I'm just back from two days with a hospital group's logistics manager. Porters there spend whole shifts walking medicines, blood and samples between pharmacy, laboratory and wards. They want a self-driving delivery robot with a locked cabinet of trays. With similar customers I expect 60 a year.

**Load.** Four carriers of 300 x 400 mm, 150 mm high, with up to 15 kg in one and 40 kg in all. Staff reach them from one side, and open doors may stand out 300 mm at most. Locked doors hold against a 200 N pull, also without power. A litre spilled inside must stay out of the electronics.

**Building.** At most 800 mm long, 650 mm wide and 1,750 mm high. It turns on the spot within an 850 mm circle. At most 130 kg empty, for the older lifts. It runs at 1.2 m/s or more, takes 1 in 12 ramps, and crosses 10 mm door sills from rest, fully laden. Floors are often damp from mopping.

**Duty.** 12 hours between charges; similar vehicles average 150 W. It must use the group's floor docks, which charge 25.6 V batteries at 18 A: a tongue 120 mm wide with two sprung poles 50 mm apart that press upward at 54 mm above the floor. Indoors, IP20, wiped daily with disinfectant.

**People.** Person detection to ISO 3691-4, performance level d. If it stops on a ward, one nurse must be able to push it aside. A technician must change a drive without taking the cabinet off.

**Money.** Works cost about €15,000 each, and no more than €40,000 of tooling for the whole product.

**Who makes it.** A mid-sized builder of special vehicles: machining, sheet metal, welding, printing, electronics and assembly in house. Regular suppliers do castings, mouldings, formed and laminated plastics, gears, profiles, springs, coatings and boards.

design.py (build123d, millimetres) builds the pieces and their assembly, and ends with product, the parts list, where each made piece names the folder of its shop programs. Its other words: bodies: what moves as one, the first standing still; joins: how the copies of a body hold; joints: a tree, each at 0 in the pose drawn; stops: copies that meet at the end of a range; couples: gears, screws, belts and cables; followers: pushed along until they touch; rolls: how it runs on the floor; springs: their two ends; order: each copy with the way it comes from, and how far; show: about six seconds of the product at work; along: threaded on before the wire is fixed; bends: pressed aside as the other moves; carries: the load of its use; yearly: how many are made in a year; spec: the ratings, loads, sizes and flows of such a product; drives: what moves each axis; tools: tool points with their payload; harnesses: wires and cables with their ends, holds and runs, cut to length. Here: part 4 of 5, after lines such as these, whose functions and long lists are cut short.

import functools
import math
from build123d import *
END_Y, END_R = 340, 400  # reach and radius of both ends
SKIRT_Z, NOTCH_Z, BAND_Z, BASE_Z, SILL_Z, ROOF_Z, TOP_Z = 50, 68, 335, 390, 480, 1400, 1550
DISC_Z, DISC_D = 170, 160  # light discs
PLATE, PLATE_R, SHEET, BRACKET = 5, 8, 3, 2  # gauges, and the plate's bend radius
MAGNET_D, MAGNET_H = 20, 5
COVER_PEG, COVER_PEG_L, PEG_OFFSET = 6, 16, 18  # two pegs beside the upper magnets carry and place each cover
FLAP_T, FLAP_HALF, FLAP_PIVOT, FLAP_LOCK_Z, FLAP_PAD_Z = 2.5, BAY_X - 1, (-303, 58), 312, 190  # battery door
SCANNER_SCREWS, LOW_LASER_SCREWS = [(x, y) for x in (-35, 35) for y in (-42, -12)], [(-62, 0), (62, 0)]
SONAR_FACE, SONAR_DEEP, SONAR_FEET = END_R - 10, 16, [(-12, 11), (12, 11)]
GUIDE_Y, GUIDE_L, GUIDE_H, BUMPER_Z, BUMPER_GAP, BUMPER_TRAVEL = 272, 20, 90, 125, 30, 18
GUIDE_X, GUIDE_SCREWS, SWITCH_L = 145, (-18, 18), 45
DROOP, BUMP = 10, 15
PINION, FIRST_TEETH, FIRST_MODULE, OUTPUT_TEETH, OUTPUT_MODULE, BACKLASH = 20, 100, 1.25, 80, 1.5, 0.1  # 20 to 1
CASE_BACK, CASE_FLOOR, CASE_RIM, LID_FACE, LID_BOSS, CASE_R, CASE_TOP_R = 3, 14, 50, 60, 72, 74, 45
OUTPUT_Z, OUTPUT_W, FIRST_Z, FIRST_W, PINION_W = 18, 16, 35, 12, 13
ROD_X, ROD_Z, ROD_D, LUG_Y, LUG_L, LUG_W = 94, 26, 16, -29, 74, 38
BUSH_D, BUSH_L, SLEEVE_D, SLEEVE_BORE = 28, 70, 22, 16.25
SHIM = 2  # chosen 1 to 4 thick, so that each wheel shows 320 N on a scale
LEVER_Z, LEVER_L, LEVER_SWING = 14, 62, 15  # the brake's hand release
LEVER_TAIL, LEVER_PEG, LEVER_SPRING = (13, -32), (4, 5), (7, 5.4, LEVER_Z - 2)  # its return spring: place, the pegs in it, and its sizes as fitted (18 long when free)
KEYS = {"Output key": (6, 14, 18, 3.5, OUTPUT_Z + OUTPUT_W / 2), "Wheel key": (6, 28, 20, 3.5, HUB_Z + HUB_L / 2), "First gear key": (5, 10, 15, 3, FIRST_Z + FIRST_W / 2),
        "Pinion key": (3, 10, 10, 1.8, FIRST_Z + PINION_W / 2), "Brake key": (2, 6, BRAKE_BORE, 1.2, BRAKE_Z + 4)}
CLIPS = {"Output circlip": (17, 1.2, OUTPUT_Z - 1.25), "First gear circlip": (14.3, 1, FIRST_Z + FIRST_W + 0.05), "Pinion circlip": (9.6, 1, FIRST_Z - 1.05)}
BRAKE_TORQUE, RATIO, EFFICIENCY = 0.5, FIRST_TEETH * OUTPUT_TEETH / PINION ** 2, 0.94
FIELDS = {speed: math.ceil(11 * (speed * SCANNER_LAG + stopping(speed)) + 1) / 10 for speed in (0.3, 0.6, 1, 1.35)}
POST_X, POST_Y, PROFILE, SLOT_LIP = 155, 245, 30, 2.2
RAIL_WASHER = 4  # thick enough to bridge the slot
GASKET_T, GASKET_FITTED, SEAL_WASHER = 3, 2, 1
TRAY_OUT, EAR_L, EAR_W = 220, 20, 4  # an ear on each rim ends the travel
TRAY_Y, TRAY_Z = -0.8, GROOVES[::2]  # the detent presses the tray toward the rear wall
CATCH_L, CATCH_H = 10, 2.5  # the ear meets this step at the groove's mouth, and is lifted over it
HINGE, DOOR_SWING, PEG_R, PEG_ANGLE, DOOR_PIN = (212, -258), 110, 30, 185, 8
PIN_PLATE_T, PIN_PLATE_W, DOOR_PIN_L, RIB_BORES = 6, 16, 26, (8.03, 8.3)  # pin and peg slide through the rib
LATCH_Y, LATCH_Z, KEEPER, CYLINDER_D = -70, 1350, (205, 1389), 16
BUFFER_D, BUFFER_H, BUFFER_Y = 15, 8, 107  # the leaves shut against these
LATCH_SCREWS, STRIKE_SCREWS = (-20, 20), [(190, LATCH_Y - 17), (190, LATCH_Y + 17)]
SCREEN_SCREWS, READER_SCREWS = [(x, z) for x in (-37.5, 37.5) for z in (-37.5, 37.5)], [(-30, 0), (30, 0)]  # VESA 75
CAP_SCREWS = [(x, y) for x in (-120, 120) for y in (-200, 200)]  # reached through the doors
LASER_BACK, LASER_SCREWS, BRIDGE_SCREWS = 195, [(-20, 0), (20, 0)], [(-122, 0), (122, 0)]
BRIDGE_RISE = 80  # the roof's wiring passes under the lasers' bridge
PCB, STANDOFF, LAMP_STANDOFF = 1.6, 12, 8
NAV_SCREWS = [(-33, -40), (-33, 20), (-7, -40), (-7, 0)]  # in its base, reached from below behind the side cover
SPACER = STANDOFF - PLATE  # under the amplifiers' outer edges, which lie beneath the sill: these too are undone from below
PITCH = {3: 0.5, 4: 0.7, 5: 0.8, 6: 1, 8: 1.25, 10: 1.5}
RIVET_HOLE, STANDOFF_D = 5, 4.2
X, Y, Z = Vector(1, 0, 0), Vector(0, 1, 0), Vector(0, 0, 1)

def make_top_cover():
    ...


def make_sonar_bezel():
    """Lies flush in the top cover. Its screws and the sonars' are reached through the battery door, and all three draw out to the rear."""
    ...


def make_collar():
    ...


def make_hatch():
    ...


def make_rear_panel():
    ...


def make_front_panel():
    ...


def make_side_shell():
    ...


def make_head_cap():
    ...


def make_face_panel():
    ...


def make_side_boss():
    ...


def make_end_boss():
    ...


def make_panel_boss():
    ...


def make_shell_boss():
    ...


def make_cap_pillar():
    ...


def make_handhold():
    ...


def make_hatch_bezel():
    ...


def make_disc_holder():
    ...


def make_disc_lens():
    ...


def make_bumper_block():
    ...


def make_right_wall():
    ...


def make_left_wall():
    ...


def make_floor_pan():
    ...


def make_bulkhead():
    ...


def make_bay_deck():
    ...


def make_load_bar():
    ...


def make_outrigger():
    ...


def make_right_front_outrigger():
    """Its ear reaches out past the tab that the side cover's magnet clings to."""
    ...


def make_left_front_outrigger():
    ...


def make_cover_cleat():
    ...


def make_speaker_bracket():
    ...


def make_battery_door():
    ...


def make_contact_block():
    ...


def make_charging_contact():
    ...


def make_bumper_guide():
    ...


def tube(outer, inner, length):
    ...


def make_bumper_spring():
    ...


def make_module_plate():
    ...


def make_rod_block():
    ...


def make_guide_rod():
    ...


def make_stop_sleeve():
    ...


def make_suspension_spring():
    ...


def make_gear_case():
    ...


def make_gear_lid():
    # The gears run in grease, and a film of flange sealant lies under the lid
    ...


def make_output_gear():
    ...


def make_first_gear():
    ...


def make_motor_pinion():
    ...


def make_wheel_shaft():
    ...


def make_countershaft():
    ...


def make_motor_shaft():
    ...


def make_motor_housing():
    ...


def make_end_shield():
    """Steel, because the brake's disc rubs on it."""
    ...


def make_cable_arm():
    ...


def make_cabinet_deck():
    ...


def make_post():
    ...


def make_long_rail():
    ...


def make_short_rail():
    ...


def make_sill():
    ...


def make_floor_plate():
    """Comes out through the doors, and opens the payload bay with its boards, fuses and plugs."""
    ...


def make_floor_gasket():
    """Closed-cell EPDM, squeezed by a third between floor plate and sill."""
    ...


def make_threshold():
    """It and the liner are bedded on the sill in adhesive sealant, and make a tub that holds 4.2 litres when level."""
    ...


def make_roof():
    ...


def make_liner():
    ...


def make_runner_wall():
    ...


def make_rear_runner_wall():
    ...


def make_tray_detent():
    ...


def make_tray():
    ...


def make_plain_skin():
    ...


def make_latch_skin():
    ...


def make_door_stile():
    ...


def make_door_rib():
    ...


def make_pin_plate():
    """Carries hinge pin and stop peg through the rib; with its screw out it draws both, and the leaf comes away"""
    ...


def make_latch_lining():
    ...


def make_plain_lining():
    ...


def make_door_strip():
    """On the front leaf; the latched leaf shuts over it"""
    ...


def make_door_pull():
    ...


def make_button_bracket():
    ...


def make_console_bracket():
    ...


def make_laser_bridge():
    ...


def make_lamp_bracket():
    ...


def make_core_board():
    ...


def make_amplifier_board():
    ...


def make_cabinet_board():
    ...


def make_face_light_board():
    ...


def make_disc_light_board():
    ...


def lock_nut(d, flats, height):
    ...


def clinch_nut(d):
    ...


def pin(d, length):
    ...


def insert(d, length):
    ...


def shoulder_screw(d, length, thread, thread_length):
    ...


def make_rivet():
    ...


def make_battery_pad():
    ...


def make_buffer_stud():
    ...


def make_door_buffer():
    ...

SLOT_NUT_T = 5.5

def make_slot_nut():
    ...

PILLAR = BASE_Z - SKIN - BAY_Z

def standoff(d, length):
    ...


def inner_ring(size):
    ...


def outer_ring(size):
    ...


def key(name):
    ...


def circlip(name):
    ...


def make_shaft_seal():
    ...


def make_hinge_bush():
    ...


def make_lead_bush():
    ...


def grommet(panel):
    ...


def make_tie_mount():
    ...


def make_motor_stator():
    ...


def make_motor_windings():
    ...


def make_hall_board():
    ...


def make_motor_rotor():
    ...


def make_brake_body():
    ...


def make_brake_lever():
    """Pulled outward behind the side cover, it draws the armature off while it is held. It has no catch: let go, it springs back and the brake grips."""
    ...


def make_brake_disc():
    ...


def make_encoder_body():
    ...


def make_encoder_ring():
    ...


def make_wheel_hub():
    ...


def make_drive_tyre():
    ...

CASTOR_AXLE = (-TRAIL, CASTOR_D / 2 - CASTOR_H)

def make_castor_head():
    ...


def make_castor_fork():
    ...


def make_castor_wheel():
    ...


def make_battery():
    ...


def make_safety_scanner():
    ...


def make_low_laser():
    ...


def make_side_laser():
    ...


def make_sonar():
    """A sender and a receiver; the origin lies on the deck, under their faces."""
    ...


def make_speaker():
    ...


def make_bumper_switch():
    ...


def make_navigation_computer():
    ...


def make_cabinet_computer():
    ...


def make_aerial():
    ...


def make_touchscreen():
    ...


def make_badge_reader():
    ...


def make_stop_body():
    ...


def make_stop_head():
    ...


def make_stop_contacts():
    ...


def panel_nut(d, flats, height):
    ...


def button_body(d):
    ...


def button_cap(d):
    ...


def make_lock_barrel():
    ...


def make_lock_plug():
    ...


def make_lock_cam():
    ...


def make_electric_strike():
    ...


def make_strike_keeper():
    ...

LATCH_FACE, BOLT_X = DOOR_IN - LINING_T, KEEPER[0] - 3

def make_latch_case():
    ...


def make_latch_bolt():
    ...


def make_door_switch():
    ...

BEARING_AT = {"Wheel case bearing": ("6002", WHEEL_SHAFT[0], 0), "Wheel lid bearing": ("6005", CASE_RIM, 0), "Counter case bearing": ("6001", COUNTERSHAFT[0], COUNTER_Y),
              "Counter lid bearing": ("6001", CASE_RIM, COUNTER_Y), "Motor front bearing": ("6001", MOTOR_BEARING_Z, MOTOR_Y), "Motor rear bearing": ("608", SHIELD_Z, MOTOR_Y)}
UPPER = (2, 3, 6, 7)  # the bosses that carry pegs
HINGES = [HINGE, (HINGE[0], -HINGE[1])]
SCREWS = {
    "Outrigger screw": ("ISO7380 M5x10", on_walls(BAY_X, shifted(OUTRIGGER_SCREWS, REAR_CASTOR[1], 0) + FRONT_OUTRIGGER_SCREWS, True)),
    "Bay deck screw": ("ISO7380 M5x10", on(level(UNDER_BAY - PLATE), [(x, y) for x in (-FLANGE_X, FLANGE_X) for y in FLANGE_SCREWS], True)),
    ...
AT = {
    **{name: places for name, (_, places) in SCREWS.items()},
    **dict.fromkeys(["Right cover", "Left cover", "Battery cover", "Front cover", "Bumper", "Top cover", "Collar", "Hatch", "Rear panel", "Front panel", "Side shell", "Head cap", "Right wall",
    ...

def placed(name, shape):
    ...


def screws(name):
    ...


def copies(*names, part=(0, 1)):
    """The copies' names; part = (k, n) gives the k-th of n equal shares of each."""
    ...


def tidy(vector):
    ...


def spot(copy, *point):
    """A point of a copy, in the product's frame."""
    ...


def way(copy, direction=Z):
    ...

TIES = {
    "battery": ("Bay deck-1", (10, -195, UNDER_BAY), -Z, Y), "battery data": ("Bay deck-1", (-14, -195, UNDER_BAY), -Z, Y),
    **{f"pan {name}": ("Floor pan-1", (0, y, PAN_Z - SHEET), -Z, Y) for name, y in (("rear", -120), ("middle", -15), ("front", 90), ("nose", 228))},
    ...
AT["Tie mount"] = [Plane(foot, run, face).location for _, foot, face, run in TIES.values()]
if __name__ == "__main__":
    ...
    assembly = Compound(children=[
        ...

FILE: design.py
        *placed("Top cover", make_top_cover()),  # Top cover
        *placed("Collar", make_collar()),  # Collar
        *placed("Hatch", make_hatch()),  # Hatch
        *placed("Rear panel", make_rear_panel()),  # Rear panel
        *placed("Front panel", make_front_panel()),  # Front panel
        *placed("Side shell", make_side_shell()),  # Side shell
        *placed("Head cap", make_head_cap()),  # Head cap
        *placed("Right wall", make_right_wall()),  # Right wall
        *placed("Left wall", make_left_wall()),  # Left wall
        *placed("Floor pan", make_floor_pan()),  # Floor pan
        *placed("Bulkhead", make_bulkhead()),  # Bulkhead
        *placed("Speaker bracket", make_speaker_bracket()),  # Speaker bracket
        *placed("Battery door", make_battery_door()),  # Battery door
        *placed("Battery", make_battery()),  # Battery
        *placed("Liner", make_liner()),  # Liner
        *placed("Button bracket", make_button_bracket()),  # Button bracket
        *placed("Console bracket", make_console_bracket()),  # Console bracket
        *placed("Laser bridge", make_laser_bridge()),  # Laser bridge
        *placed("Sonar bezel", make_sonar_bezel()),  # Sonar bezel
        *placed("Face panel", make_face_panel()),  # Face panel
        *placed("Side boss", make_side_boss()),  # Side boss
        *placed("End boss", make_end_boss()),  # End boss
        *placed("Panel boss", make_panel_boss()),  # Panel boss
        *placed("Shell boss", make_shell_boss()),  # Shell boss
        *placed("Cap pillar", make_cap_pillar()),  # Cap pillar
        *placed("Handhold", make_handhold()),  # Handhold
        *placed("Hatch bezel", make_hatch_bezel()),  # Hatch bezel
        *placed("Side magnet", pin(MAGNET_D, MAGNET_H)),  # Side magnet
        *placed("End magnet", pin(MAGNET_D, MAGNET_H)),  # End magnet
        *placed("Side peg", pin(COVER_PEG, COVER_PEG_L)),  # Side peg
        *placed("End peg", pin(COVER_PEG, COVER_PEG_L)),  # End peg
        *placed("Hatch magnet", pin(MAGNET_D, MAGNET_H)),  # Hatch magnet
        *placed("Panel insert", insert(5, 9)),  # Panel insert
        *placed("Shell insert", insert(5, 9)),  # Shell insert
        *placed("Shell washer", tube(15, 5.3, 2)),  # Shell washer
        *placed("Cap insert", insert(5, 9)),  # Cap insert
        *placed("Disc holder", make_disc_holder()),  # Disc holder
        *placed("Disc lens", make_disc_lens()),  # Disc lens
        *placed("Disc light board", make_disc_light_board()),  # Disc light board
        *placed("Disc insert", insert(3, 4)),  # Disc insert
        *placed("Bezel insert", insert(4, 8)),  # Bezel insert
        *placed("Rivet", make_rivet()),  # Rivet
        *placed("Bay deck", make_bay_deck()),  # Bay deck
        *placed("Load bar", make_load_bar()),  # Load bar
        *placed("Outrigger", make_outrigger()),  # Outrigger
        *placed("Right front outrigger", make_right_front_outrigger()),  # Right front outrigger
        *placed("Left front outrigger", make_left_front_outrigger()),  # Left front outrigger
        *placed("Cover cleat", make_cover_cleat()),  # Cover cleat
        *placed("Cover pillar", standoff(4, PILLAR)),  # Cover pillar
        *placed("Deck dowel", pin(6, 20)),  # Deck dowel
        *placed("Castor head", make_castor_head()),  # Castor head
        *placed("Castor fork", make_castor_fork()),  # Castor fork
        *placed("Castor wheel", make_castor_wheel()),  # Castor wheel
        *placed("Castor nut", lock_nut(10, 16, 8.4)),  # Castor nut
        *placed("Module stud", pin(6, 20)),  # Module stud
        *placed("Wall nut", clinch_nut(6)),  # Wall nut
        *placed("Module washer", tube(12, 6.4, 1.6)),  # Module washer
        *placed("Module nut", lock_nut(6, 10, 5.2)),  # Module nut
        *placed("Pan nut", clinch_nut(4)),  # Pan nut
        *placed("Speaker nut", clinch_nut(4)),  # Speaker nut
        *placed("Contact block", make_contact_block()),  # Contact block
        *placed("Charging contact", make_charging_contact()),  # Charging contact
        *placed("Battery door pivot", shoulder_screw(6, 10, 5, 9.5)),  # Battery door pivot
        *placed("Pivot nut", lock_nut(5, 8, 4.7)),  # Pivot nut
        *placed("Battery pad", make_battery_pad()),  # Battery pad
        *placed("Lock barrel", make_lock_barrel()),  # Lock barrel
        *placed("Lock plug", make_lock_plug()),  # Lock plug
        *placed("Lock cam", make_lock_cam()),  # Lock cam
        *placed("Lock nut", panel_nut(19, 22, 3)),  # Lock nut
        *placed("Catch magnet", pin(10, 3)),  # Catch magnet
        *placed("Bumper guide", make_bumper_guide()),  # Bumper guide
        *placed("Bumper block", make_bumper_block()),  # Bumper block
        *placed("Bumper pin", shoulder_screw(8, GUIDE_L + BUMPER_GAP, 6, 11)),  # Bumper pin
        *placed("Bumper spring", make_bumper_spring()),  # Bumper spring
        *placed("Bumper insert", insert(6, 12)),  # Bumper insert
        *placed("Bumper switch", make_bumper_switch()),  # Bumper switch
        *placed("Switch plunger", pin(4, BUMPER_GAP + 10)),  # Switch plunger
        *placed("Bay grommet", grommet(PLATE)),  # Bay grommet
        *placed("Wall grommet", grommet(PLATE)),  # Wall grommet
        *placed("Pan grommet", grommet(SHEET)),  # Pan grommet
        *placed("Cabinet grommet", grommet(PLATE)),  # Cabinet grommet
        *placed("Lead bush", make_lead_bush()),  # Lead bush
        *placed("Safety scanner", make_safety_scanner()),  # Safety scanner
        *placed("Low laser", make_low_laser()),  # Low laser
        *placed("Speaker", make_speaker()),  # Speaker
        *placed("Sonar", make_sonar()),  # Sonar
        *placed("Bay standoff", tube(STANDOFF_D, 3, STANDOFF)),  # Bay standoff
        *placed("Core board", make_core_board()),  # Core board
        *placed("Amplifier board", make_amplifier_board()),  # Amplifier board
        *placed("Amplifier spacer", panel_nut(3, 5.5, SPACER)),  # Amplifier spacer
        *placed("Navigation computer", make_navigation_computer()),  # Navigation computer
        *placed("Module plate", make_module_plate()),  # Module plate
        *placed("Gear case", make_gear_case()),  # Gear case
        *placed("Gear lid", make_gear_lid()),  # Gear lid
        *placed("Wheel shaft", make_wheel_shaft()),  # Wheel shaft
        *placed("Lid dowel", pin(5, 18)),  # Lid dowel
        *placed("Lower rod block", make_rod_block()),  # Lower rod block
        *placed("Upper rod block", make_rod_block()),  # Upper rod block
        *placed("Guide rod", make_guide_rod()),  # Guide rod
        *placed("Ball bush", tube(BUSH_D, ROD_D + 0.02, BUSH_L)),  # Ball bush
        *placed("Stop sleeve", make_stop_sleeve()),  # Stop sleeve
        *placed("Suspension spring", make_suspension_spring()),  # Suspension spring
        *placed("Preload shim", tube(30, ROD_D + 1, SHIM)),  # Preload shim
        *placed("Output gear", make_output_gear()),  # Output gear
        *placed("Countershaft", make_countershaft()),  # Countershaft
        *placed("First gear", make_first_gear()),  # First gear
        *placed("Motor shaft", make_motor_shaft()),  # Motor shaft
        *placed("Motor pinion", make_motor_pinion()),  # Motor pinion
        *placed("Brake disc", make_brake_disc()),  # Brake disc
        *placed("Output key", key("Output key")),  # Output key
        *placed("Wheel key", key("Wheel key")),  # Wheel key
        *placed("First gear key", key("First gear key")),  # First gear key
        *placed("Pinion key", key("Pinion key")),  # Pinion key
        *placed("Brake key", key("Brake key")),  # Brake key
        *placed("Output circlip", circlip("Output circlip")),  # Output circlip
        *placed("First gear circlip", circlip("First gear circlip")),  # First gear circlip
        *placed("Pinion circlip", circlip("Pinion circlip")),  # Pinion circlip
        *placed("Wheel case bearing inner ring", inner_ring("6002")),  # Wheel case bearing inner ring
        *placed("Wheel case bearing outer ring", outer_ring("6002")),  # Wheel case bearing outer ring
        *placed("Wheel lid bearing inner ring", inner_ring("6005")),  # Wheel lid bearing inner ring
        *placed("Wheel lid bearing outer ring", outer_ring("6005")),  # Wheel lid bearing outer ring
        *placed("Counter case bearing inner ring", inner_ring("6001")),  # Counter case bearing inner ring
        *placed("Counter case bearing outer ring", outer_ring("6001")),  # Counter case bearing outer ring
        *placed("Counter lid bearing inner ring", inner_ring("6001")),  # Counter lid bearing inner ring
        *placed("Counter lid bearing outer ring", outer_ring("6001")),  # Counter lid bearing outer ring
        *placed("Motor front bearing inner ring", inner_ring("6001")),  # Motor front bearing inner ring
        *placed("Motor front bearing outer ring", outer_ring("6001")),  # Motor front bearing outer ring
        *placed("Motor rear bearing inner ring", inner_ring("608")),  # Motor rear bearing inner ring
        *placed("Motor rear bearing outer ring", outer_ring("608")),  # Motor rear bearing outer ring
        *placed("Motor housing", make_motor_housing()),  # Motor housing
        *placed("End shield", make_end_shield()),  # End shield
        *placed("Motor stator", make_motor_stator()),  # Motor stator
        *placed("Motor windings", make_motor_windings()),  # Motor windings
        *placed("Hall board", make_hall_board()),  # Hall board
        *placed("Motor rotor", make_motor_rotor()),  # Motor rotor
        *placed("Brake body", make_brake_body()),  # Brake body
        *placed("Brake lever", make_brake_lever()),  # Brake lever
        *placed("Return spring", tube(*LEVER_SPRING)),  # Return spring
        *placed("Cable arm", make_cable_arm()),  # Cable arm
        *placed("Encoder body", make_encoder_body()),  # Encoder body
        *placed("Encoder ring", make_encoder_ring()),  # Encoder ring
        *placed("Shaft seal", make_shaft_seal()),  # Shaft seal
        *placed("Wheel hub", make_wheel_hub()),  # Wheel hub
        *placed("Drive tyre", make_drive_tyre()),  # Drive tyre
        *placed("Hub washer", tube(30, 8.4, 4)),  # Hub washer
        *placed("Cabinet deck", make_cabinet_deck()),  # Cabinet deck
        *placed("Deck nut", clinch_nut(6)),  # Deck nut
        *placed("Post", make_post()),  # Post
        *placed("Sill", make_sill()),  # Sill
        *placed("Roof", make_roof()),  # Roof
        *placed("Long rail", make_long_rail()),  # Long rail
        *placed("Short rail", make_short_rail()),  # Short rail
        *placed("Long rail washer", tube(23, 8.4, RAIL_WASHER)),  # Long rail washer
        *placed("Short rail washer", tube(23, 8.4, RAIL_WASHER)),  # Short rail washer
        *placed("Floor plate", make_floor_plate()),  # Floor plate
        *placed("Floor gasket", make_floor_gasket()),  # Floor gasket
        *placed("Floor washer", tube(10, 5.3, SEAL_WASHER)),  # Floor washer
        *placed("Sill washer", tube(10, 5.3, SEAL_WASHER)),  # Sill washer
        *placed("Threshold", make_threshold()),  # Threshold
        *placed("Plate slot nut", make_slot_nut()),  # Plate slot nut
        *placed("Runner slot nut", make_slot_nut()),  # Runner slot nut
        *placed("Console slot nut", make_slot_nut()),  # Console slot nut
        *placed("Runner wall", make_runner_wall()),  # Runner wall
        *placed("Rear runner wall", make_rear_runner_wall()),  # Rear runner wall
        *placed("Detent insert", insert(3, 4)),  # Detent insert
        *placed("Tray detent", make_tray_detent()),  # Tray detent
        *placed("Tray", make_tray()),  # Tray
        *placed("Latch skin", make_latch_skin()),  # Latch skin
        *placed("Plain skin", make_plain_skin()),  # Plain skin
        *placed("Door stile", make_door_stile()),  # Door stile
        *placed("Door buffer", make_door_buffer()),  # Door buffer
        *placed("Buffer stud", make_buffer_stud()),  # Buffer stud
        *placed("Door rib", make_door_rib()),  # Door rib
        *placed("Latch lining", make_latch_lining()),  # Latch lining
        *placed("Plain lining", make_plain_lining()),  # Plain lining
        *placed("Door strip", make_door_strip()),  # Door strip
        *placed("Door pull", make_door_pull()),  # Door pull
        *placed("Hinge bush", make_hinge_bush()),  # Hinge bush
        *placed("Pin plate", make_pin_plate()),  # Pin plate
        *placed("Hinge pin", pin(DOOR_PIN, DOOR_PIN_L)),  # Hinge pin
        *placed("Stop peg", pin(DOOR_PIN, DOOR_PIN_L)),  # Stop peg
        *placed("Door magnet", pin(10, 3)),  # Door magnet
        *placed("Door switch", make_door_switch()),  # Door switch
        *placed("Latch case", make_latch_case()),  # Latch case
        *placed("Latch bolt", make_latch_bolt()),  # Latch bolt
        *placed("Latch nut", clinch_nut(4)),  # Latch nut
        *placed("Electric strike", make_electric_strike()),  # Electric strike
        *placed("Strike keeper", make_strike_keeper()),  # Strike keeper
        *placed("Strike washer", tube(9, 4.3, 0.8)),  # Strike washer
        *placed("Touchscreen", make_touchscreen()),  # Touchscreen
        *placed("Badge reader", make_badge_reader()),  # Badge reader
        *placed("Release button body", button_body(19)),  # Release button body
        *placed("Release button cap", button_cap(19)),  # Release button cap
        *placed("Release button nut", panel_nut(19, 22, 3)),  # Release button nut
        *placed("Hatch button body", button_body(16)),  # Hatch button body
        *placed("Off button cap", button_cap(16)),  # Off button cap
        *placed("Hatch button cap", button_cap(16)),  # Hatch button cap
        *placed("Hatch button nut", panel_nut(16, 19, 3)),  # Hatch button nut
        *placed("Emergency stop body", make_stop_body()),  # Emergency stop body
        *placed("Emergency stop head", make_stop_head()),  # Emergency stop head
        *placed("Emergency stop contacts", make_stop_contacts()),  # Emergency stop contacts
        *placed("Emergency stop nut", panel_nut(22, 27, 6)),  # Emergency stop nut
        *placed("Side laser", make_side_laser()),  # Side laser
        *placed("Bridge nut", clinch_nut(5)),  # Bridge nut
        *placed("Bridge pillar", standoff(5, BRIDGE_RISE)),  # Bridge pillar
        *placed("Lamp bracket", make_lamp_bracket()),  # Lamp bracket
        *placed("Face light board", make_face_light_board()),  # Face light board
        *placed("Lamp standoff", tube(STANDOFF_D, 3, LAMP_STANDOFF)),  # Lamp standoff
        *placed("Cabinet board", make_cabinet_board()),  # Cabinet board
        *placed("Roof standoff", tube(STANDOFF_D, 3, STANDOFF)),  # Roof standoff
        *placed("Cabinet computer", make_cabinet_computer()),  # Cabinet computer
        *placed("Aerial", make_aerial()),  # Aerial
        *placed("Tie mount", make_tie_mount()),  # Tie mount
        *screws("Outrigger screw"),  # Outrigger screw
        *screws("Bay deck screw"),  # Bay deck screw
        *screws("Load bar screw"),  # Load bar screw
        *screws("Cleat screw"),  # Cleat screw
        *screws("Speaker screw"),  # Speaker screw
        *screws("Contact block screw"),  # Contact block screw
        *screws("Contact screw"),  # Contact screw
        *screws("Terminal screw"),  # Terminal screw
        *screws("Scanner screw"),  # Scanner screw
        *screws("Low sensor screw"),  # Low sensor screw
        *screws("Sonar screw"),  # Sonar screw
        *screws("Bezel screw"),  # Bezel screw
        *screws("Guide screw"),  # Guide screw
        *screws("Top cover screw"),  # Top cover screw
        *screws("Bay board screw"),  # Bay board screw
        *screws("Spacer screw"),  # Spacer screw
        *screws("Amplifier screw"),  # Amplifier screw
        *screws("Bay computer screw"),  # Bay computer screw
        *screws("Computer screw"),  # Computer screw
        *screws("Disc screw"),  # Disc screw
        *screws("Module screw"),  # Module screw
        *screws("Block screw"),  # Block screw
        *screws("Lid screw"),  # Lid screw
        *screws("Motor screw"),  # Motor screw
        *screws("Brake screw"),  # Brake screw
        *screws("Hub screw"),  # Hub screw
        *screws("Post screw"),  # Post screw
        *screws("Long rail screw"),  # Long rail screw
        *screws("Short rail screw"),  # Short rail screw
        *screws("Deck screw"),  # Deck screw
        *screws("Collar screw"),  # Collar screw
        *screws("Button bracket screw"),  # Button bracket screw
        *screws("Plate screw"),  # Plate screw
        *screws("Floor screw"),  # Floor screw
        *screws("Runner screw"),  # Runner screw
        *screws("Panel screw"),  # Panel screw
        *screws("Shell screw"),  # Shell screw
        *screws("Detent screw"),  # Detent screw
        *screws("Pin plate screw"),  # Pin plate screw
        *screws("Lining screw"),  # Lining screw
        *screws("Latch screw"),  # Latch screw
        *screws("Strike screw"),  # Strike screw
        *screws("Console screw"),  # Console screw
        *screws("Screen screw"),  # Screen screw
        *screws("Cap screw"),  # Cap screw
        *screws("Bridge screw"),  # Bridge screw
        *screws("Lamp bracket screw"),  # Lamp bracket screw
        *screws("Lamp screw"),  # Lamp screw
        *screws("Cabinet board screw"),  # Cabinet board screw
    ])


# ---- Pieces

WHITE = "#f2f0e6 plastic"
MADE = {
    ("ABS", WHITE): ["Right cover", "Left cover", "Front cover", "Bumper", "Top cover", "Collar", "Hatch", "Rear panel", "Front panel", "Side shell", "Head cap", "Handhold", "Hatch bezel",
                     "Door pull", "Disc holder", "Side boss", "End boss", "Panel boss", "Shell boss", "Cap pillar", "Bumper block", "Sonar bezel"],
    ("ABS V0", WHITE): ["Battery cover"],
    ("ABS", "light grey plastic"): ["Runner wall", "Rear runner wall", "Tray"],
    ("foam", "black rubber"): ["Floor gasket"],
    ("PC", "#a6d4fa plastic"): ["Face panel"],
    ("acrylic", "#6f8cff plastic"): ["Disc lens"],
    ("acetal (POM)", "black plastic"): ["Contact block", "Bumper guide", "Stop sleeve"],
    ("aluminium 5052-H32", "black anodised aluminium"): ["Right wall", "Left wall", "Floor pan", "Bulkhead"],
    ("aluminium 5052-H32", "anodised aluminium"): ["Liner"],
    ("aluminium 5052-H32", "aluminium"): ["Console bracket", "Laser bridge", "Lamp bracket", "Cable arm", "Latch lining", "Plain lining", "Door strip"],
    ("aluminium 5052-H32", "#f2f0e6 paint"): ["Latch skin", "Plain skin"],
    ("aluminium 6061-T6", "aluminium"): ["Bay deck", "Load bar", "Module plate", "Lower rod block", "Upper rod block", "Gear case", "Gear lid", "Motor housing", "Cabinet deck",
                                         "Roof", "Door rib", "Pin plate"],
    ("aluminium 6061-T6", "anodised aluminium"): ["Sill", "Floor plate", "Threshold"],
    ("aluminium 6063-T6", "black anodised aluminium"): ["Post", "Long rail", "Short rail"],
    ("aluminium 6063-T6", "aluminium"): ["Door stile"],
    ("structural steel S355", "zinc steel"): ["Outrigger", "Right front outrigger", "Left front outrigger"],
    ("mild steel S235", "zinc steel"): ["Cover cleat", "Speaker bracket"],
    ("mild steel S235", "black paint"): ["Battery door"],
    ("mild steel S235", "#f2f0e6 paint"): ["Button bracket"],
    ("case-hardening steel 16MnCr5", "steel"): ["Output gear", "First gear", "Motor pinion", "Countershaft"],
    ("alloy steel 42CrMo4", "steel"): ["Wheel shaft", "Motor shaft"],
    ("steel C45", "blackened steel"): ["End shield"],
    ("hardened shaft steel", "steel"): ["Guide rod"],
    ("spring steel", "steel"): ["Suspension spring", "Bumper spring"],
    ("stainless spring steel 301", "stainless steel"): ["Tray detent"],
    ("copper", "nickel"): ["Charging contact"],
    ("FR4", "green"): ["Core board", "Amplifier board", "Cabinet board", "Face light board", "Disc light board"],
}


def thread(d, start, stop, male=False, pitch=None):
    return {"male": male, "d": d, "pitch": pitch or PITCH[d], "from": list(start), "to": list(stop)}


def axial(d, z0, z1, male=False, pitch=None):
    return {"threads": [thread(d, (0, 0, z0), (0, 0, z1), male, pitch)]}


def unit(sold_as, *parts):
    """A bought unit: name, material, finish, grams and further words of each of its parts."""
    return {name: {"bought": sold_as, "material": material, "finish": finish, "grams": grams, **dict(*more)} for name, material, finish, grams, *more in parts}


STANDARD = {
    **{name: size for name, (size, _) in SCREWS.items()},
    **{f"{name} {ring}": f"BEARING {size}" for name, (size, _, _) in BEARING_AT.items() for ring in ("inner ring", "outer ring")},
    **dict.fromkeys(["Side magnet", "End magnet", "Hatch magnet"], f"MAGNET {MAGNET_D}x{MAGNET_H}"), **dict.fromkeys(["Door magnet", "Catch magnet"], "MAGNET 10x3"),
    **dict.fromkeys(["Panel insert", "Shell insert", "Cap insert"], "INSERT M5x9"), **dict.fromkeys(["Disc insert", "Detent insert"], "INSERT M3x4"), "Bumper insert": "INSERT M6x12",
    "Bezel insert": "INSERT M4x8", **dict.fromkeys(["Wall nut", "Deck nut"], "CLINCH M6"),
    **dict.fromkeys(["Pan nut", "Latch nut", "Speaker nut"], "CLINCH M4"), "Bridge nut": "CLINCH M5", "Module stud": "STUD M6x20",
    "Bay standoff": f"STANDOFF M3x{STANDOFF}", "Roof standoff": f"STANDOFF M3x{STANDOFF}", "Lamp standoff": f"STANDOFF M3x{LAMP_STANDOFF}",
    "Castor nut": "ISO7040 M10", "Module nut": "ISO7040 M6", "Pivot nut": "ISO7040 M5", "Module washer": "ISO7089 M6", "Strike washer": "ISO7089 M4", "Battery pad": "FOOT 20x3",
    "Deck dowel": "ISO2338 6x20", "Lid dowel": "ISO2338 5x18", **dict.fromkeys(["Stop peg", "Hinge pin"], f"ISO2338 {DOOR_PIN}x{DOOR_PIN_L}"),
    **dict.fromkeys(["Side peg", "End peg"], f"ISO2338 {COVER_PEG}x{COVER_PEG_L}"), **dict.fromkeys(["Floor washer", "Sill washer"], "NYLON M5"),
}
STEEL, NYLON, ALLOY, STAINLESS = "mild steel S235", "PA6", "aluminium 6061-T6", "stainless steel 304"
BLACK, ZINC = "black plastic", "zinc steel"
UNITS = [
    unit("frameless torque motor 70 x 10, bore 40, 0.75 N m, Hall sensors, 24 V winding, 200 W", ("Motor stator", "laminated silicon steel", "steel", 90), ("Motor windings", "copper, potted", "copper", 90),
         ("Hall board", "glass-epoxy board", "green", 3), ("Motor rotor", "steel ring with neodymium magnets", "nickel", 72)),
    unit(f"spring-applied brake {BRAKE_TORQUE} N m, 24 V, bore 6, 46 x 25, with spring-return hand release", ("Brake body", STEEL, ZINC, 180), ("Brake lever", STEEL, "#c0141e paint", 24),
         ("Brake disc", "steel hub, aluminium disc with linings", "black linings", 13), ("Return spring", "spring steel", "steel", 0.5)),
    unit("magnetic kit encoder 32, bore 6, 4096 steps, 24 V push-pull", ("Encoder body", NYLON, BLACK, 13), ("Encoder ring", STEEL, "black magnetic rim on steel", 12)),
    unit("drive wheel 200 x 50, foam-filled non-marking tyre, keyed bore 20", ("Wheel hub", ALLOY, "aluminium", 480), ("Drive tyre", "rubber", "dark grey rubber", 750)),
    unit("swivel castor 75 x 25, trail 20, stem M10 x 20, conductive tread, 60 kg", ("Castor head", STEEL, ZINC, 62, axial(10, 0, 20, True)), ("Castor fork", STEEL, "black paint", 118),
         ("Castor wheel", "rubber", "black rubber", 101)),
    unit("linear ball bush 16 x 28 x 70, long, 1230 N", ("Ball bush", "bearing steel", "ground steel", 145)),
    unit("rotary shaft seal 25 x 40 x 7, type A, nbr", ("Shaft seal", "rubber", "black rubber", 12)),
    *[unit(f"parallel key A {w} x {w} x {length}", (name, "steel C45", "steel", round(w * w * length * 0.0072, 1))) for name, (w, length, *_) in KEYS.items()],
    *[unit(f"external circlip {math.ceil(d + 0.1)} x {t}", (name, "spring steel", "blackened steel", round(d * d * t * 0.003, 1), {"flexible": True})) for name, (d, t, _) in CLIPS.items()],
    unit(f"shim washer 17 x 30 x {SHIM}", ("Preload shim", STEEL, ZINC, 7.5)),
    unit(f"hexagon spacer M3 x {SPACER}, tapped through", ("Amplifier spacer", STEEL, ZINC, 1.1, axial(3, 0, -SPACER))),
    unit("thick washer M8, 30 x 4", ("Hub washer", STEEL, ZINC, 20)),
    *[unit(f"thick washer M8, 23 x {RAIL_WASHER}", (name, STEEL, ZINC, 11)) for name in ("Long rail washer", "Short rail washer")],
    unit("thick washer M5, 15 x 2", ("Shell washer", STEEL, ZINC, 2.4)),
    unit("blind rivet 4.8 x 12, dome, aluminium, grip 6 to 8", ("Rivet", "aluminium AlMg3.5", "aluminium", 1.4, {"set": True})),
    *[unit("T-slot nut for 30 profile, slot 8, M5, drop-in with sprung ball", (name, STEEL, ZINC, 11, axial(5, -1, -SLOT_LIP - SLOT_NUT_T))) for name in ("Plate slot nut", "Runner slot nut", "Console slot nut")],
    *[unit(f"hexagon standoff M{d} x {length}, male and female", (name, "brass C360", "nickel", grams, {"threads": [thread(d, (0, 0, 0), (0, 0, -6), True), thread(d, (0, 0, length), (0, 0, length - 10))]}))
      for name, d, length, grams in (("Cover pillar", 4, PILLAR, 14), ("Bridge pillar", 5, BRIDGE_RISE, 37))],
    unit("shoulder screw 8 x 50, M6", ("Bumper pin", "alloy steel", "blackened steel", 26, axial(6, -50, -61, True))),
    unit("shoulder screw 6 x 10, M5", ("Battery door pivot", "alloy steel", "blackened steel", 6, axial(5, -10, -19.5, True))),
    unit("flanged plain bush 8 x 10 x 5.5, flange 15, plastic", ("Hinge bush", "acetal (POM)", "dark grey plastic", 0.4)),
    *[unit(f"rubber grommet 50 x 42 x {t}", (name, "rubber", "black rubber", 10)) for name, t in (("Bay grommet", PLATE), ("Wall grommet", PLATE), ("Cabinet grommet", PLATE), ("Pan grommet", SHEET))],

    unit(f"rubber stop buffer {BUFFER_D} x {BUFFER_H}, one stud M4 x 6", ("Door buffer", "rubber", "black rubber", 1.6), ("Buffer stud", STEEL, ZINC, 1.3, axial(4, 0, -6, True))),
    unit("push-in cable bush 13 x 11", ("Lead bush", NYLON, BLACK, 0.4)),
    unit("self-adhesive cable tie mount 19 x 19", ("Tie mount", NYLON, BLACK, 0.8)),
    unit("LiFePO4 battery 25.6 V 100 Ah with protection, 30 A fuse and thermistor", ("Battery", "ABS", "dark grey plastic", 19000)),
    unit(f"safety laser scanner 240 degrees, 15 m, protective fields to {math.ceil(max(FIELDS.values()))} m, PL d, two pairs of safe outputs, two encoder inputs, Ethernet, 24 V 8 W",
         ("Safety scanner", ALLOY, "dark grey paint", 1200, {"threads": [thread(5, (*p, 0), (*p, 11)) for p in SCANNER_SCREWS]})),
    unit("laser range finder 126 degrees, 4 m, 24 V 3 W", ("Low laser", "PC", BLACK, 150)),
    unit("laser range finder 270 degrees, 4 m, 24 V 3 W", ("Side laser", ALLOY, BLACK, 250, {"threads": [thread(4, (*p, 0), (*p, 9)) for p in LASER_SCREWS]})),
    unit("ultrasonic sensor pair 2 m, 5 V", ("Sonar", "ABS", BLACK, 45, {"threads": [thread(4, (*p, 0), (*p, 9)) for p in SONAR_FEET]})),
    unit("loudspeaker 3.5 inch, 4 ohm, 80 W peak", ("Speaker", STEEL, "black paint", 260)),
    unit("plunger limit switch M10 x 1, 1 NC, opens at 2 mm, 20 mm travel, 24 V", ("Bumper switch", "brass C360", "nickel", 26, axial(10, 0, -SWITCH_L, True, 1)), ("Switch plunger", STAINLESS, "stainless steel", 4)),
    unit("fanless navigation computer 24 V 25 W", ("Navigation computer", ALLOY, "dark grey paint", 550, {"threads": [thread(4, (*p, 0), (*p, 9)) for p in NAV_SCREWS]})),
    unit("fanless computer with dual-band wireless and radio link, 24 V 15 W", ("Cabinet computer", ALLOY, "dark grey paint", 600)),
    unit("dual-band aerial with adhesive foot and lead", ("Aerial", "ABS", BLACK, 35)),
    unit("7 inch touchscreen 800 x 480, USB powered 4 W", ("Touchscreen", ALLOY, "black glass", 480, {"threads": [thread(4, (x, 0, z), (x, 8, z)) for x, z in SCREEN_SCREWS]})),
    unit("RFID badge reader 24 V 1 W", ("Badge reader", "ABS", "dark grey plastic", 80, {"threads": [thread(4, (x, 0, z), (x, 8, z)) for x, z in READER_SCREWS]})),
    unit("emergency stop button 22 mm, 40 mm low head, twist release, 2 NC", ("Emergency stop body", NYLON, BLACK, 14, axial(22, -13, -0.5, True, 1.5)), ("Emergency stop head", NYLON, "#c0141e plastic", 14),
         ("Emergency stop nut", NYLON, "grey plastic", 4, axial(22, -6, 0, False, 1.5)), ("Emergency stop contacts", NYLON, "grey plastic", 28)),
    unit("stainless push button 19 mm, momentary, flat face, solder tags, 5 A", ("Release button body", STAINLESS, "stainless steel", 22, axial(19, 0, -16, True, 1)), ("Release button cap", STAINLESS, "dark grey paint", 3.6),
         ("Release button nut", "brass C360", "nickel", 4, axial(19, -3, 0, False, 1))),
    unit("stainless push button 16 mm, momentary, coloured face, solder tags, 3 A", ("Hatch button body", STAINLESS, "stainless steel", 15, axial(16, 0, -16, True, 1)), ("Off button cap", "PC", "#c0141e plastic", 1),
         ("Hatch button cap", "PC", WHITE, 1), ("Hatch button nut", "brass C360", "nickel", 3, axial(16, -3, 0, False, 1))),
    unit("cam lock 19 x 20, cam 45", ("Lock barrel", "zinc", "chrome", 24, axial(19, 0, -19.8, True, 1)), ("Lock plug", "zinc", "chrome", 16), ("Lock cam", STEEL, ZINC, 9),
         ("Lock nut", STEEL, ZINC, 3, axial(19, -3, 0, False, 1))),
    unit("electric strike 24 V 5 W, locked without power", ("Electric strike", "zinc", "grey paint", 190, {"threads": [thread(4, (x, y - LATCH_Y, ROOF_Z), (x, y - LATCH_Y, ROOF_Z - 9)) for x, y in STRIKE_SCREWS]}),
         ("Strike keeper", STAINLESS, "stainless steel", 13)),
    unit("spring slam latch with key cylinder, 12 mm throw", ("Latch case", "zinc", "grey paint", 110), ("Latch bolt", STAINLESS, "stainless steel", 40)),
    unit("reed door switch with adhesive back and leads", ("Door switch", "ABS", "grey plastic", 6)),
]
PIECES = {
    **{name: {"folder": "rod_block" if "rod block" in name else name.lower().replace(" ", "_"), "material": material, "finish": finish} for (material, finish), names in MADE.items() for name in names},
    **{name: {"bought": size} for name, size in STANDARD.items()},
    **{name: entry for bought in UNITS for name, entry in bought.items() if name in AT},
}
PIECES["Tray detent"]["flexible"] = True

# ---- Bodies, joints and joins

HANDS = ("right", "left")
BODIES, JOINTS, COUPLES, STOPS_AT = {"chassis": []}, [], [], []


def joint(name, kind, parent, members, at, axis, travel=None, **more):
    BODIES[name] = members
    JOINTS.append({"name": name, "type": kind, "on": parent, "moves": name, "at": at, "axis": axis, **({"range": list(travel)} if travel else {}), **more})


def stop(name, at, *between):
    STOPS_AT.append({"joint": name, "at": at, "between": list(between)})


def rings(which, *bearings):
    return [f"{name} bearing {which} ring" for name in bearings]


for k, hand in enumerate(HANDS):
    half, n = (k, 2), k + 1
    joint(f"{hand} suspension", "slide", "chassis",
          copies("Gear case", "Gear lid", "Lid screw", "Lid dowel", "Ball bush", "Stop sleeve", "Shaft seal", "Motor housing", "End shield", "Motor screw", "Motor stator", "Motor windings", "Hall board",
                 "Brake body", "Brake screw", "Encoder body", "Cable arm", *[f"{name} outer ring" for name in BEARING_AT], part=half),
          spot(f"Gear case-{n}", 0, 0, ROD_Z), [0, 0, 1], (-DROOP, BUMP), holds_by="load")  # the load is the floor, which holds the wheel up against its springs
    stop(f"{hand} suspension", -DROOP, f"Gear case-{n}", f"Lower rod block-{2 * n}")
    stop(f"{hand} suspension", BUMP, f"Stop sleeve-{2 * n}", f"Preload shim-{2 * n}")
    joint(f"{hand} wheel", "hinge", f"{hand} suspension",
          copies("Wheel shaft", "Output gear", "Output key", "Output circlip", "Wheel key", "Wheel hub", "Drive tyre", "Hub washer", "Hub screw", *rings("inner", "Wheel case", "Wheel lid"), part=half),
          spot(f"Wheel shaft-{n}", 0, 0, CASE_RIM), [-1, 0, 0])
    joint(f"{hand} countershaft", "hinge", f"{hand} suspension", copies("Countershaft", "First gear", "First gear key", "First gear circlip", *rings("inner", "Counter case", "Counter lid"), part=half),
          spot(f"Countershaft-{n}", 0, 0, FIRST_Z), [-1, 0, 0])
    joint(f"{hand} rotor", "hinge", f"{hand} suspension",
          copies("Motor shaft", "Motor rotor", "Motor pinion", "Pinion key", "Pinion circlip", "Brake key", "Brake disc", "Encoder ring", *rings("inner", "Motor front", "Motor rear"), part=half),
          spot(f"Motor rotor-{n}"), [-1, 0, 0])
    joint(f"{hand} brake lever", "hinge", f"{hand} suspension", [f"Brake lever-{n}"], spot(f"Brake lever-{n}"), [0, 0, 1], (0, LEVER_SWING))
    for angle in (0, LEVER_SWING):
        stop(f"{hand} brake lever", angle, f"Brake lever-{n}", f"Brake body-{n}")
    COUPLES += [{"follows": f"{hand} countershaft", "drive": f"{hand} wheel", "ratio": -OUTPUT_TEETH / PINION, "between": [f"Countershaft-{n}", f"Output gear-{n}"]},
                {"follows": f"{hand} rotor", "drive": f"{hand} countershaft", "ratio": -FIRST_TEETH / PINION, "between": [f"Motor pinion-{n}", f"First gear-{n}"]}]
for n in range(1, 5):
    joint(f"castor swivel {n}", "hinge", "chassis", [f"Castor fork-{n}"], spot(f"Castor fork-{n}"), [0, 0, 1])
    joint(f"castor wheel {n}", "hinge", f"castor swivel {n}", [f"Castor wheel-{n}"], spot(f"Castor wheel-{n}", 0, *CASTOR_AXLE), [-1, 0, 0])

LEAF = ("Door stile", "Door rib", "Door pull", "Pin plate", "Pin plate screw", "Hinge pin", "Stop peg", "Lining screw", "Door magnet")
OPEN = {"strike": 90, "rear door": DOOR_SWING, "front door": DOOR_SWING}
joint("strike", "hinge", "chassis", ["Strike keeper-1"], [KEEPER[0], LATCH_Y, KEEPER[1]], [0, -1, 0], (0, 90), holds_by=["Electric strike-1", "Strike keeper-1"])
joint("rear door", "hinge", "chassis", copies("Latch skin", "Latch lining", "Latch case", "Latch nut", "Latch screw") + copies(*LEAF, part=(0, 2)), [*HINGES[0], SILL_Z], [0, 0, -1], (0, DOOR_SWING),
      after={"strike": 90}, holds_by=["Strike keeper-1", "Latch bolt-1"])
joint("front door", "hinge", "chassis", copies("Plain skin", "Plain lining", "Door strip") + copies(*LEAF, part=(1, 2)), [*HINGES[1], SILL_Z], [0, 0, 1], (0, DOOR_SWING),
      after={"strike": 90, "rear door": DOOR_SWING}, holds_by="hand")  # shut, its strip lies behind the latched leaf; open, it swings freely
joint("latch", "slide", "rear door", ["Latch bolt-1"], spot("Latch bolt-1", BOLT_X - 6, 0, 0), [0, 0, -1], (0, 12), holds_by=["Latch case-1", "Latch bolt-1"])  # by its own spring
stop("rear door", 0, "Latch lining-1", "Door buffer-1")
stop("front door", 0, "Plain lining-1", "Door buffer-2")
stop("rear door", DOOR_SWING, "Stop peg-1", "Sill-1")
stop("front door", DOOR_SWING, "Stop peg-4", "Sill-1")
for n, z in enumerate(TRAY_Z, 1):  # a tray only rests in its grooves; lifted at the end of its range, it comes right out
    joint(f"tray {n}", "slide", "chassis", [f"Tray-{n}"], [0, 0, z], [1, 0, 0], (0, TRAY_OUT), after=OPEN, lifts_off=True, holds_by=[f"Tray detent-{n}", f"Tray-{n}"])
    stop(f"tray {n}", 0, f"Tray-{n}", "Liner-1")
    stop(f"tray {n}", TRAY_OUT, f"Tray-{n}", "Runner wall-1")

joint("bumper", "slide", "chassis", copies("Bumper", "Bumper block", "Bumper insert", "Bumper pin"), [0, GUIDE_Y, BUMPER_Z], [0, -1, 0], (0, BUMPER_TRAVEL))
stop("bumper", 0, "Bumper pin-1", "Bumper guide-1")
stop("bumper", BUMPER_TRAVEL, "Bumper block-1", "Bumper guide-1")
for n, copy in enumerate(copies("Switch plunger"), 1):
    joint(f"bumper switch {n}", "slide", "chassis", [copy], spot(copy), [0, -1, 0], (0, 20))
for n, copy in enumerate(copies("Emergency stop head"), 1):
    joint(f"emergency stop {n}", "slide", "chassis", [copy], spot(copy), way(copy, -Z), (0, 5), holds_by=[f"Emergency stop body-{n}", copy])
for name, copy in zip(("left brake release", "right brake release", "off button", "on button", "reset button"), copies("Release button cap", "Off button cap", "Hatch button cap")):
    joint(name, "slide", "chassis", [copy], spot(copy), way(copy, -Z), (0, 2.5))

joint("battery cover", "slide", "chassis", ["Battery cover-1"] + copies("End boss", "End magnet", "End peg", part=(0, 2)), [0, -END_Y, DISC_Z], [0, -1, 0], (0, 350), loose=True, holds_by=["End magnet-1", "Battery door-1"])
joint("battery door", "hinge", "chassis", copies("Battery door", "Battery door pivot", "Pivot nut", "Battery pad", "Lock barrel", "Lock nut"), [0, *FLAP_PIVOT], [1, 0, 0], (0, 90),
      after={"battery lock": 90}, holds_by=["Lock cam-1", "Bay deck-1"])
stop("battery door", 90, "Battery door-1", "Floor pan-1")
joint("battery lock", "hinge", "battery door", copies("Lock plug", "Lock cam"), spot("Lock plug-1"), [0, 1, 0], (0, 90), holds_by=["Lock barrel-1", "Lock plug-1"])


def joined(how, *pairs):
    """Joins the copies of each first piece, in turn, to equal shares of the second's."""
    out = []
    for first, second in pairs:
        a, b = (side if isinstance(side, list) else copies(side) for side in (first, second))
        out += [[copy, b[i * len(b) // len(a)], how] for i, copy in enumerate(a)]
    return out


WALLS, SIDE_COVERS, END_PANELS = copies("Right wall", "Left wall"), copies("Right cover", "Left cover"), copies("Rear panel", "Front panel")
FRONT_OUTRIGGERS = copies("Right front outrigger", "Left front outrigger")
SKINS, LININGS = copies("Latch skin", "Plain skin"), copies("Latch lining", "Plain lining")
JOINS = [
    *joined("press", ("Module stud", WALLS), ("Wall nut", WALLS), ("Pan nut", "Floor pan"), ("Bay standoff", "Bay deck"), ("Roof standoff", "Roof"), ("Lamp standoff", "Lamp bracket"),
            ("Speaker nut", "Speaker bracket"), ("Latch nut", "Latch lining"), ("Bridge nut", "Laser bridge"), ("Deck dowel", "Load bar"), ("Lid dowel", "Gear case"),
            ("Hinge pin", "Pin plate"), ("Stop peg", "Pin plate"),
            ("Hinge bush", copies("Sill", "Roof")), ("Lead bush", "Roof"), ("Shaft seal", "Gear lid"),  # sold oversize, drawn at the size of their bores
            ("Panel insert", "Panel boss"), ("Shell insert", "Shell boss"), ("Cap insert", "Cap pillar"), ("Disc insert", "Disc holder"), ("Bumper insert", "Bumper block"),
            ("Detent insert", "Runner wall"), ("Bezel insert", "Sonar bezel"),  # the inserts are knurled and melted in
            *zip([f"{name} inner ring" for name in BEARING_AT], ["Wheel shaft"] * 2 + ["Countershaft"] * 2 + ["Motor shaft"] * 2)),
    # The outer rings slide in with medium retaining compound, so no fitting force passes through the balls
    *joined("glue", *zip([f"{name} outer ring" for name in BEARING_AT], ["Gear case", "Gear lid"] * 2 + ["Motor housing", "End shield"])),
    *joined("glue", ("Side boss", SIDE_COVERS), ("End boss", copies("Battery cover", "Front cover")), ("Panel boss", END_PANELS), ("Shell boss", "Side shell"), ("Cap pillar", "Head cap"),
            ("Face panel", "Head cap"), ("Handhold", "Rear panel"), ("Hatch bezel", "Hatch"), ("Bumper block", "Bumper"), ("Disc holder", SIDE_COVERS), ("Disc lens", "Disc holder"),
            ("Side magnet", "Side boss"), ("End magnet", "End boss"), ("Hatch magnet", "Hatch bezel"), ("Motor stator", "Motor housing"), ("Motor rotor", "Motor shaft"),
            ("Encoder ring", "Motor shaft"), ("Ball bush", "Gear case"), ("Catch magnet", WALLS), ("Threshold", "Sill"), ("Threshold", "Liner"), ("Liner", "Sill"),
            *[(f"{name} peg", [f"{name} boss-{k + 1}" for k in UPPER]) for name in ("Side", "End")],
            ("Door rib", SKINS), ("Door pull", SKINS), ("Door stile", SKINS), ("Door stile", LININGS), ("Door strip", "Plain lining"), ("Door magnet", LININGS),
            ("Door switch", "Roof"), ("Aerial", "Roof"), ("Battery pad", "Battery door")),
    *[[f"Tie mount-{n}", tie[0], "glue"] for n, tie in enumerate(TIES.values(), 1)],
    *joined("magnet", ("Side magnet", [FRONT_OUTRIGGERS[0], "Outrigger-1", "Cover cleat-2", "Cover cleat-1", "Outrigger-2", FRONT_OUTRIGGERS[1], "Cover cleat-4", "Cover cleat-3"]),
            (copies("End magnet", part=(1, 2)), "Speaker bracket"), ("Hatch magnet", "Button bracket")),
    # The battery is also caught between walls, bulkhead and the pad of its door
    *joined("rests", ("Battery", "Floor pan"), ("Stop sleeve", "Gear case")),
]


# ---- Order of assembly

def put(what, come=None, travel=60):
    what = [what] if isinstance(what, str) else what
    return [{"put": what, **({"from": tidy(come), "travel": travel} if come else {})}]


def reached(name, length, out):
    """Each copy is brought in sideways, from the nearer side along out, and then goes home along its own axis."""
    return [{"put": [copy], "path": [way(copy, Z * length), tidy(out * math.copysign(1, out.dot(Vector(*spot(copy)[:2]))))]} for copy in copies(name)]


def from_inside(name, length):
    """In through the doorway, and then into the end wall."""
    return [{"put": [copy for copy in copies(name) if spot(copy)[1] * s > 0], "path": [[0, -s * length, 0], [500, 0, 0]]} for s in (1, -1)]


def mounts(*hosts):
    return [step for n, (host, _, face, _) in enumerate(TIES.values(), 1) if host in hosts for step in put(f"Tie mount-{n}", face, 40)]


def doors_open(steps):
    # The leaves stay on their pins and swing open
    swung_out = {copy: [300, 300 * s, 0] for s, names in ((-1, ("rear door", "latch")), (1, ("front door",))) for name in names for copy in BODIES[name]}
    return [{**step, "aside": swung_out} for step in steps]


def cap_screws(some):
    return doors_open([{"put": [copy], "path": [[0, 0, -50], [500, 0, 0]]} for copy in some])


def along_axis(*names, part=(0, 1), sign=1, travel=None):
    """Each copy comes in along its own axis; those of one piece that come the same way share a step."""
    steps = []
    for name in names:
        ways = {}
        for copy in copies(name, part=part):
            ways.setdefault(tuple(way(copy, Z * sign)), []).append(copy)
        length = travel or (int(SCREWS[name][0].split("x")[1]) + 3 if name in SCREWS else 25)
        steps += [step for come, some in ways.items() for step in put(some, come, length)]
    return steps


def group(name, *steps):
    return [{"group": name, "steps": [step for some in steps for step in some]}]


def drive_module(k):
    hand, half = HANDS[k], (k, 2)
    out = X * (1 - 2 * k)

    def fit(*names, come=out, travel=60):
        return put(copies(*names, part=half), come, travel)

    def bearing(name, come=out):
        return fit(*rings("inner", name), *rings("outer", name), come=come, travel=80)

    def keyed(name):
        return fit(name, come=way(f"{name}-{k + 1}", X), travel=8)

    return [
        *group(f"{hand} wheel shaft", fit("Wheel shaft", come=None), keyed("Output key"), fit("Output gear", come=-out), fit("Output circlip", come=-out),
               bearing("Wheel case", -out), bearing("Wheel lid")),
        *group(f"{hand} countershaft", fit("Countershaft", come=None), keyed("First gear key"), fit("First gear"), fit("First gear circlip"),
               bearing("Counter case", -out), bearing("Counter lid")),
        *group(f"{hand} gear train", put(f"@{hand} wheel shaft"), put(f"@{hand} countershaft", Z)),
        *group(f"{hand} rotor", fit("Motor shaft", come=None), fit("Motor rotor", travel=80), bearing("Motor front", -out), bearing("Motor rear")),
        *group(f"{hand} motor", fit("Gear lid", come=None), fit("Motor housing"), fit("Motor stator", "Motor windings", "Hall board"),
               put(f"@{hand} rotor", out, 80), fit("End shield"), fit("Cable arm"), fit("Motor screw"), keyed("Pinion key"), fit("Motor pinion", come=-out), fit("Pinion circlip", come=-out),
               keyed("Brake key"), fit("Brake disc", "Brake body", "Brake lever", "Return spring"), fit("Encoder ring"), fit("Encoder body"), fit("Brake screw")),
        *group(f"{hand} drive module", fit("Gear case", come=None), fit("Ball bush", come=-Z, travel=90), fit("Lid dowel"),
               put(f"@{hand} gear train", out), put(f"@{hand} motor", out, 90), fit("Lid screw"), fit("Shaft seal"),
               fit("Guide rod", come=Z, travel=120), fit("Stop sleeve", come=Z, travel=130), fit("Suspension spring", come=Z, travel=130), fit("Preload shim", come=Z),
               fit("Lower rod block", come=-Z), fit("Upper rod block", come=Z),
               fit("Module plate", come=-out), fit("Block screw", come=-out), keyed("Wheel key"), fit("Wheel hub", "Drive tyre"), fit("Hub washer"), fit("Hub screw")),
        *put(f"@{hand} drive module", out, 180), *along_axis("Module washer", "Module nut", "Module screw", part=half),
    ]


def amplifier(k):
    half = (k, 2)
    return [*group(f"amplifier {k + 1}", put(f"Amplifier board-{k + 1}"), along_axis("Amplifier spacer", part=half, sign=-1), along_axis("Spacer screw", part=half)), *put(f"@amplifier {k + 1}", Z)]


def bosses(name, sign=1):
    """Each gets its inserts, magnet or peg on the bench and is set on the frame. The skin is bonded onto it there, on shims in its seams, so the frame is the jig."""
    steps = []
    for copy in copies(name):
        inside = [first for first, second, _ in JOINS if second == copy]
        steps += [*group(copy.lower(), put(copy), put(inside, way(inside[0], Z * sign), 20)), *put(f"@{copy.lower()}", way(inside[0], -Z * sign), 30)]
    return steps


def side_cover(k):
    half, inward = (k, 2), X * (2 * k - 1)
    return [
        *group(f"{HANDS[k]} light disc", put(f"Disc holder-{k + 1}"), along_axis("Disc insert", "Disc light board", "Disc screw", "Disc lens", part=half)),
        *group(f"{HANDS[k]} cover", put(SIDE_COVERS[k]), put(f"@{HANDS[k]} light disc", inward)),
        *put(f"@{HANDS[k]} cover", -inward, 150),
    ]


def door(k, name, lining, *fittings):
    """The leaf slides in between sill and roof, and its pins go through it into their bushes."""
    half = (k, 2)
    steps = [*group(name, put(SKINS[k]), put(copies("Door rib", "Door stile", "Door pull", part=half), -X), put(lining, -X), along_axis("Lining screw", "Door magnet", part=half), *fittings),
             *put(f"@{name}", X, 100)]
    for n in (2 * k + 1, 2 * k + 2):
        steps += [*group(f"pin plate {n}", put(f"Pin plate-{n}"), along_axis("Hinge pin", "Stop peg", part=(n - 1, 4))),
                  {"put": [f"@pin plate {n}"], "path": [way(f"Hinge pin-{n}", -22 * Z), [-50, 120 * k - 60, 0]]}]
    return steps + along_axis("Pin plate screw", part=half)


def buffers(*numbers):
    return [step for n in numbers for step in put([f"Door buffer-{n}", f"Buffer stud-{n}"], way(f"Door buffer-{n}"), 20)]


def rails(k):
    """The lower four rails, or the upper."""
    steps = [*put(f"Short rail-{2 * k + 1}", Z, 40), *put(f"Short rail-{2 * k + 2}", Z, 40), *along_axis("Short rail washer", "Short rail screw", part=(k, 2))]
    for n in (2 * k + 1, 2 * k + 2):
        steps += [*group(f"long rail {n}", put(f"Long rail-{n}"), put(f"Plate slot nut-{2 * n - 1}", -Y), put(f"Plate slot nut-{2 * n}", Y)), *put(f"@long rail {n}", Z, 40)]
    return steps + along_axis("Long rail washer", "Long rail screw", part=(k, 2))


FIRST, SECOND = (0, 2), (1, 2)
ORDER = [
    # chassis
    *put("Floor pan-1"), *along_axis("Pan nut", "Pan grommet"), *mounts("Floor pan-1"),
    *[step for k, hand in enumerate(HANDS) for step in (
        *group(f"{hand} wall", put(WALLS[k]), along_axis("Module stud", part=(k, 2), sign=-1), along_axis("Wall nut", "Wall grommet", "Catch magnet", part=(k, 2)), mounts(WALLS[k]),
               put([FRONT_OUTRIGGERS[k], *copies("Outrigger", "Bumper guide", part=(k, 2))], X * (1 - 2 * k)), along_axis("Outrigger screw", "Guide screw", part=(k, 2))),
        *put(f"@{hand} wall", X * (1 - 2 * k)))],
    *group("bulkhead", put("Bulkhead-1"), mounts("Bulkhead-1")), *put("@bulkhead", Z, 280), *along_axis("Rivet"),
    *[step for n in range(4) for step in put(copies("Castor head", "Castor fork", "Castor wheel", part=(n, 4)), -Z)], *along_axis("Castor nut"),
    *put("Contact block-1", -Z), *along_axis("Contact block screw"), *put(copies("Charging contact"), -Z), *along_axis("Contact screw", "Terminal screw"),
    *put("Safety scanner-1", Y, 120), *along_axis("Scanner screw"), *put("Low laser-1", -Z), *along_axis("Low sensor screw"),
    *group("speaker bracket", put("Speaker bracket-1"), along_axis("Speaker nut")),
    *group("bay deck", put("Bay deck-1"), along_axis("Bay standoff", sign=-1), along_axis("Bay grommet"), mounts("Bay deck-1"), put(copies("Cover cleat"), -Z), put("@speaker bracket", -Z),
           along_axis("Cleat screw"), put("Speaker-1", Y), along_axis("Speaker screw")),
    *put("@bay deck", Z, 130), *along_axis("Bay deck screw"), *put(copies("Load bar"), Z), *reached("Load bar screw", 23, X * 200), *along_axis("Deck dowel", "Cover pillar"),
    # bumper, drives, controller, battery
    *[step for n in range(4) for step in put(copies("Bumper switch", "Switch plunger", part=(n, 4)), Y)], *along_axis("Bumper spring"),
    *bosses("Bumper block"), *along_axis("Bumper pin", travel=65), *put("Bumper-1", Y, 150),
    *drive_module(0), *drive_module(1),
    *put(copies("Core board", "Navigation computer"), Z), *amplifier(0), *amplifier(1), *along_axis("Bay board screw"),
    *reached("Amplifier screw", 11, Y * 300), *reached("Bay computer screw", 60, X * 200),
    *put("Top cover-1", Z, 80), *along_axis("Top cover screw"), *put(copies("Sonar"), -Y), *reached("Sonar screw", 30, Y * 100),
    *group("sonar bezel", put("Sonar bezel-1"), along_axis("Bezel insert")), *put("@sonar bezel", -Y), *reached("Bezel screw", 30, Y * 100),
    *put("Battery-1", -Y, 480),
    *group("battery door", put("Battery door-1"), put(copies("Lock barrel", "Lock plug"), -Y), put("Lock nut-1", Y), put("Lock cam-1", Y), put("Battery pad-1", Y)),
    {"put": ["@battery door"], "path": [[0, 0, -25], [0, -80, 0]]}, *along_axis("Battery door pivot"),
    *[{"put": [copy], "path": [way(copy, Z * 10), [0, 0, -60]]} for copy in copies("Pivot nut")],
    # cabinet
    *group("frame", put("Cabinet deck-1"), along_axis("Deck nut"), put(copies("Post"), Z), along_axis("Post screw"), rails(0), put("Collar-1", -Z, 100), along_axis("Collar screw")),
    *put("@frame", Z, 80), *reached("Deck screw", 78, X * 200),
    *group("hatch buttons", put("Button bracket-1"), *[put([body, cap], -Y) + put(nut, Y) for body, cap, nut in zip(copies("Hatch button body"), copies("Off button cap", "Hatch button cap"), copies("Hatch button nut"))]),
    *put("@hatch buttons", Z, 90), *along_axis("Button bracket screw"), *mounts("Short rail-1", "Short rail-2"),
    *put("Sill-1", Z, 940), *along_axis("Sill washer"), *along_axis("Plate screw", "Hinge bush", "Cabinet grommet", part=FIRST), *buffers(1, 2),
    *along_axis("Floor gasket", "Floor plate", "Floor washer", "Floor screw"),
    *put(copies("Runner slot nut", "Console slot nut"), Z, 700), *put("Liner-1", Z, 930), *mounts("Liner-1"),
    *group("runner wall", put("Runner wall-1"), along_axis("Detent insert", "Tray detent", "Detent screw")), *put("@runner wall", X, 400), *put("Rear runner wall-1", X, 400),
    *from_inside("Runner screw", 30), *along_axis("Threshold"), *rails(1), *bosses("Panel boss"), *from_inside("Panel screw", 60),
    *group("roof", put("Roof-1"), along_axis("Roof standoff", sign=-1), along_axis("Hinge bush", "Cabinet grommet", part=SECOND), along_axis("Lead bush"), put(copies("Door switch"), -Z), buffers(3, 4)),
    *put("@roof", Z), *along_axis("Plate screw", part=SECOND),
    *door(1, "front door", "Plain lining-1", put("Door strip-1", -X)),
    *group("latch lining", put("Latch lining-1"), along_axis("Latch nut")),
    *door(0, "rear door", "@latch lining", put(copies("Latch case", "Latch bolt"), -X), along_axis("Latch screw")),
    *doors_open(put(copies("Electric strike", "Strike keeper"), X, 100)), *along_axis("Strike washer", "Strike screw"),
    *bosses("Shell boss"), *reached("Shell washer", 5, Y * 150), *reached("Shell screw", 43, Y * 150), *put("Side shell-1", -X, 100),
    *group("console", put("Console bracket-1"), put(copies("Touchscreen", "Badge reader"), Y), along_axis("Screen screw")), *put("@console", Y, 100), *along_axis("Console screw"),
    # head
    *[step for k in range(2) for step in (*group(f"lamp bracket {k + 1}", put(f"Lamp bracket-{k + 1}"), along_axis("Lamp standoff", part=(k, 2), sign=-1)), *put(f"@lamp bracket {k + 1}", Z))],
    *along_axis("Lamp bracket screw", "Face light board", "Lamp screw"),
    *put(copies("Cabinet board", "Cabinet computer", "Aerial"), Z), *mounts("Roof-1"), *along_axis("Computer screw", "Cabinet board screw"),
    *bosses("Cap pillar"), *cap_screws(copies("Cap screw")[:len(CAP_SCREWS)]),
    *group("laser bridge", put("Laser bridge-1"), along_axis("Bridge nut", "Bridge pillar"), mounts("Laser bridge-1")),
    *group("head", put("Head cap-1"), put("Face panel-1", Y - Z, 30), put("Face panel-2", -Y - Z, 30), mounts("Head cap-1"),
           *[put([f"Emergency stop body-{n}", f"Emergency stop head-{n}"], way(f"Emergency stop body-{n}")) for n in (1, 2)], along_axis("Emergency stop nut", "Emergency stop contacts", sign=-1),
           along_axis("Side laser", sign=-1, travel=70), put("@laser bridge", -Z, 100), [{"put": [copy], "path": [way(copy, Z * 13), [0, 70, 0], [0, 0, -120]]} for copy in copies("Bridge screw")]),
    *put("@head", Z, 150), *cap_screws(copies("Cap screw")[len(CAP_SCREWS):]),
    # panels and covers
    *group("rear panel", put("Rear panel-1"), put(copies("Handhold"), Y),
           *[put([f"Release button body-{n}", f"Release button cap-{n}"], way(f"Release button body-{n}")) for n in (1, 2)], along_axis("Release button nut", sign=-1, travel=40)),
    *put("@rear panel", -Y, 100), *put("Front panel-1", Y, 100),
    *doors_open([{"put": copies("Tray"), "path": [[TRAY_OUT - 2, 0, 0], [0, 0, CATCH_H + 0.5], [230, 0, 0]]}]),
    *group("hatch", put("Hatch-1"), put("Hatch bezel-1", Y), put(copies("Hatch magnet"), Y)), *put("@hatch", -Y),
    *bosses("Side boss", -1), *side_cover(0), *side_cover(1), *bosses("End boss", -1), *put("Battery cover-1", -Y, 150), *put("Front cover-1", Y, 150),
]
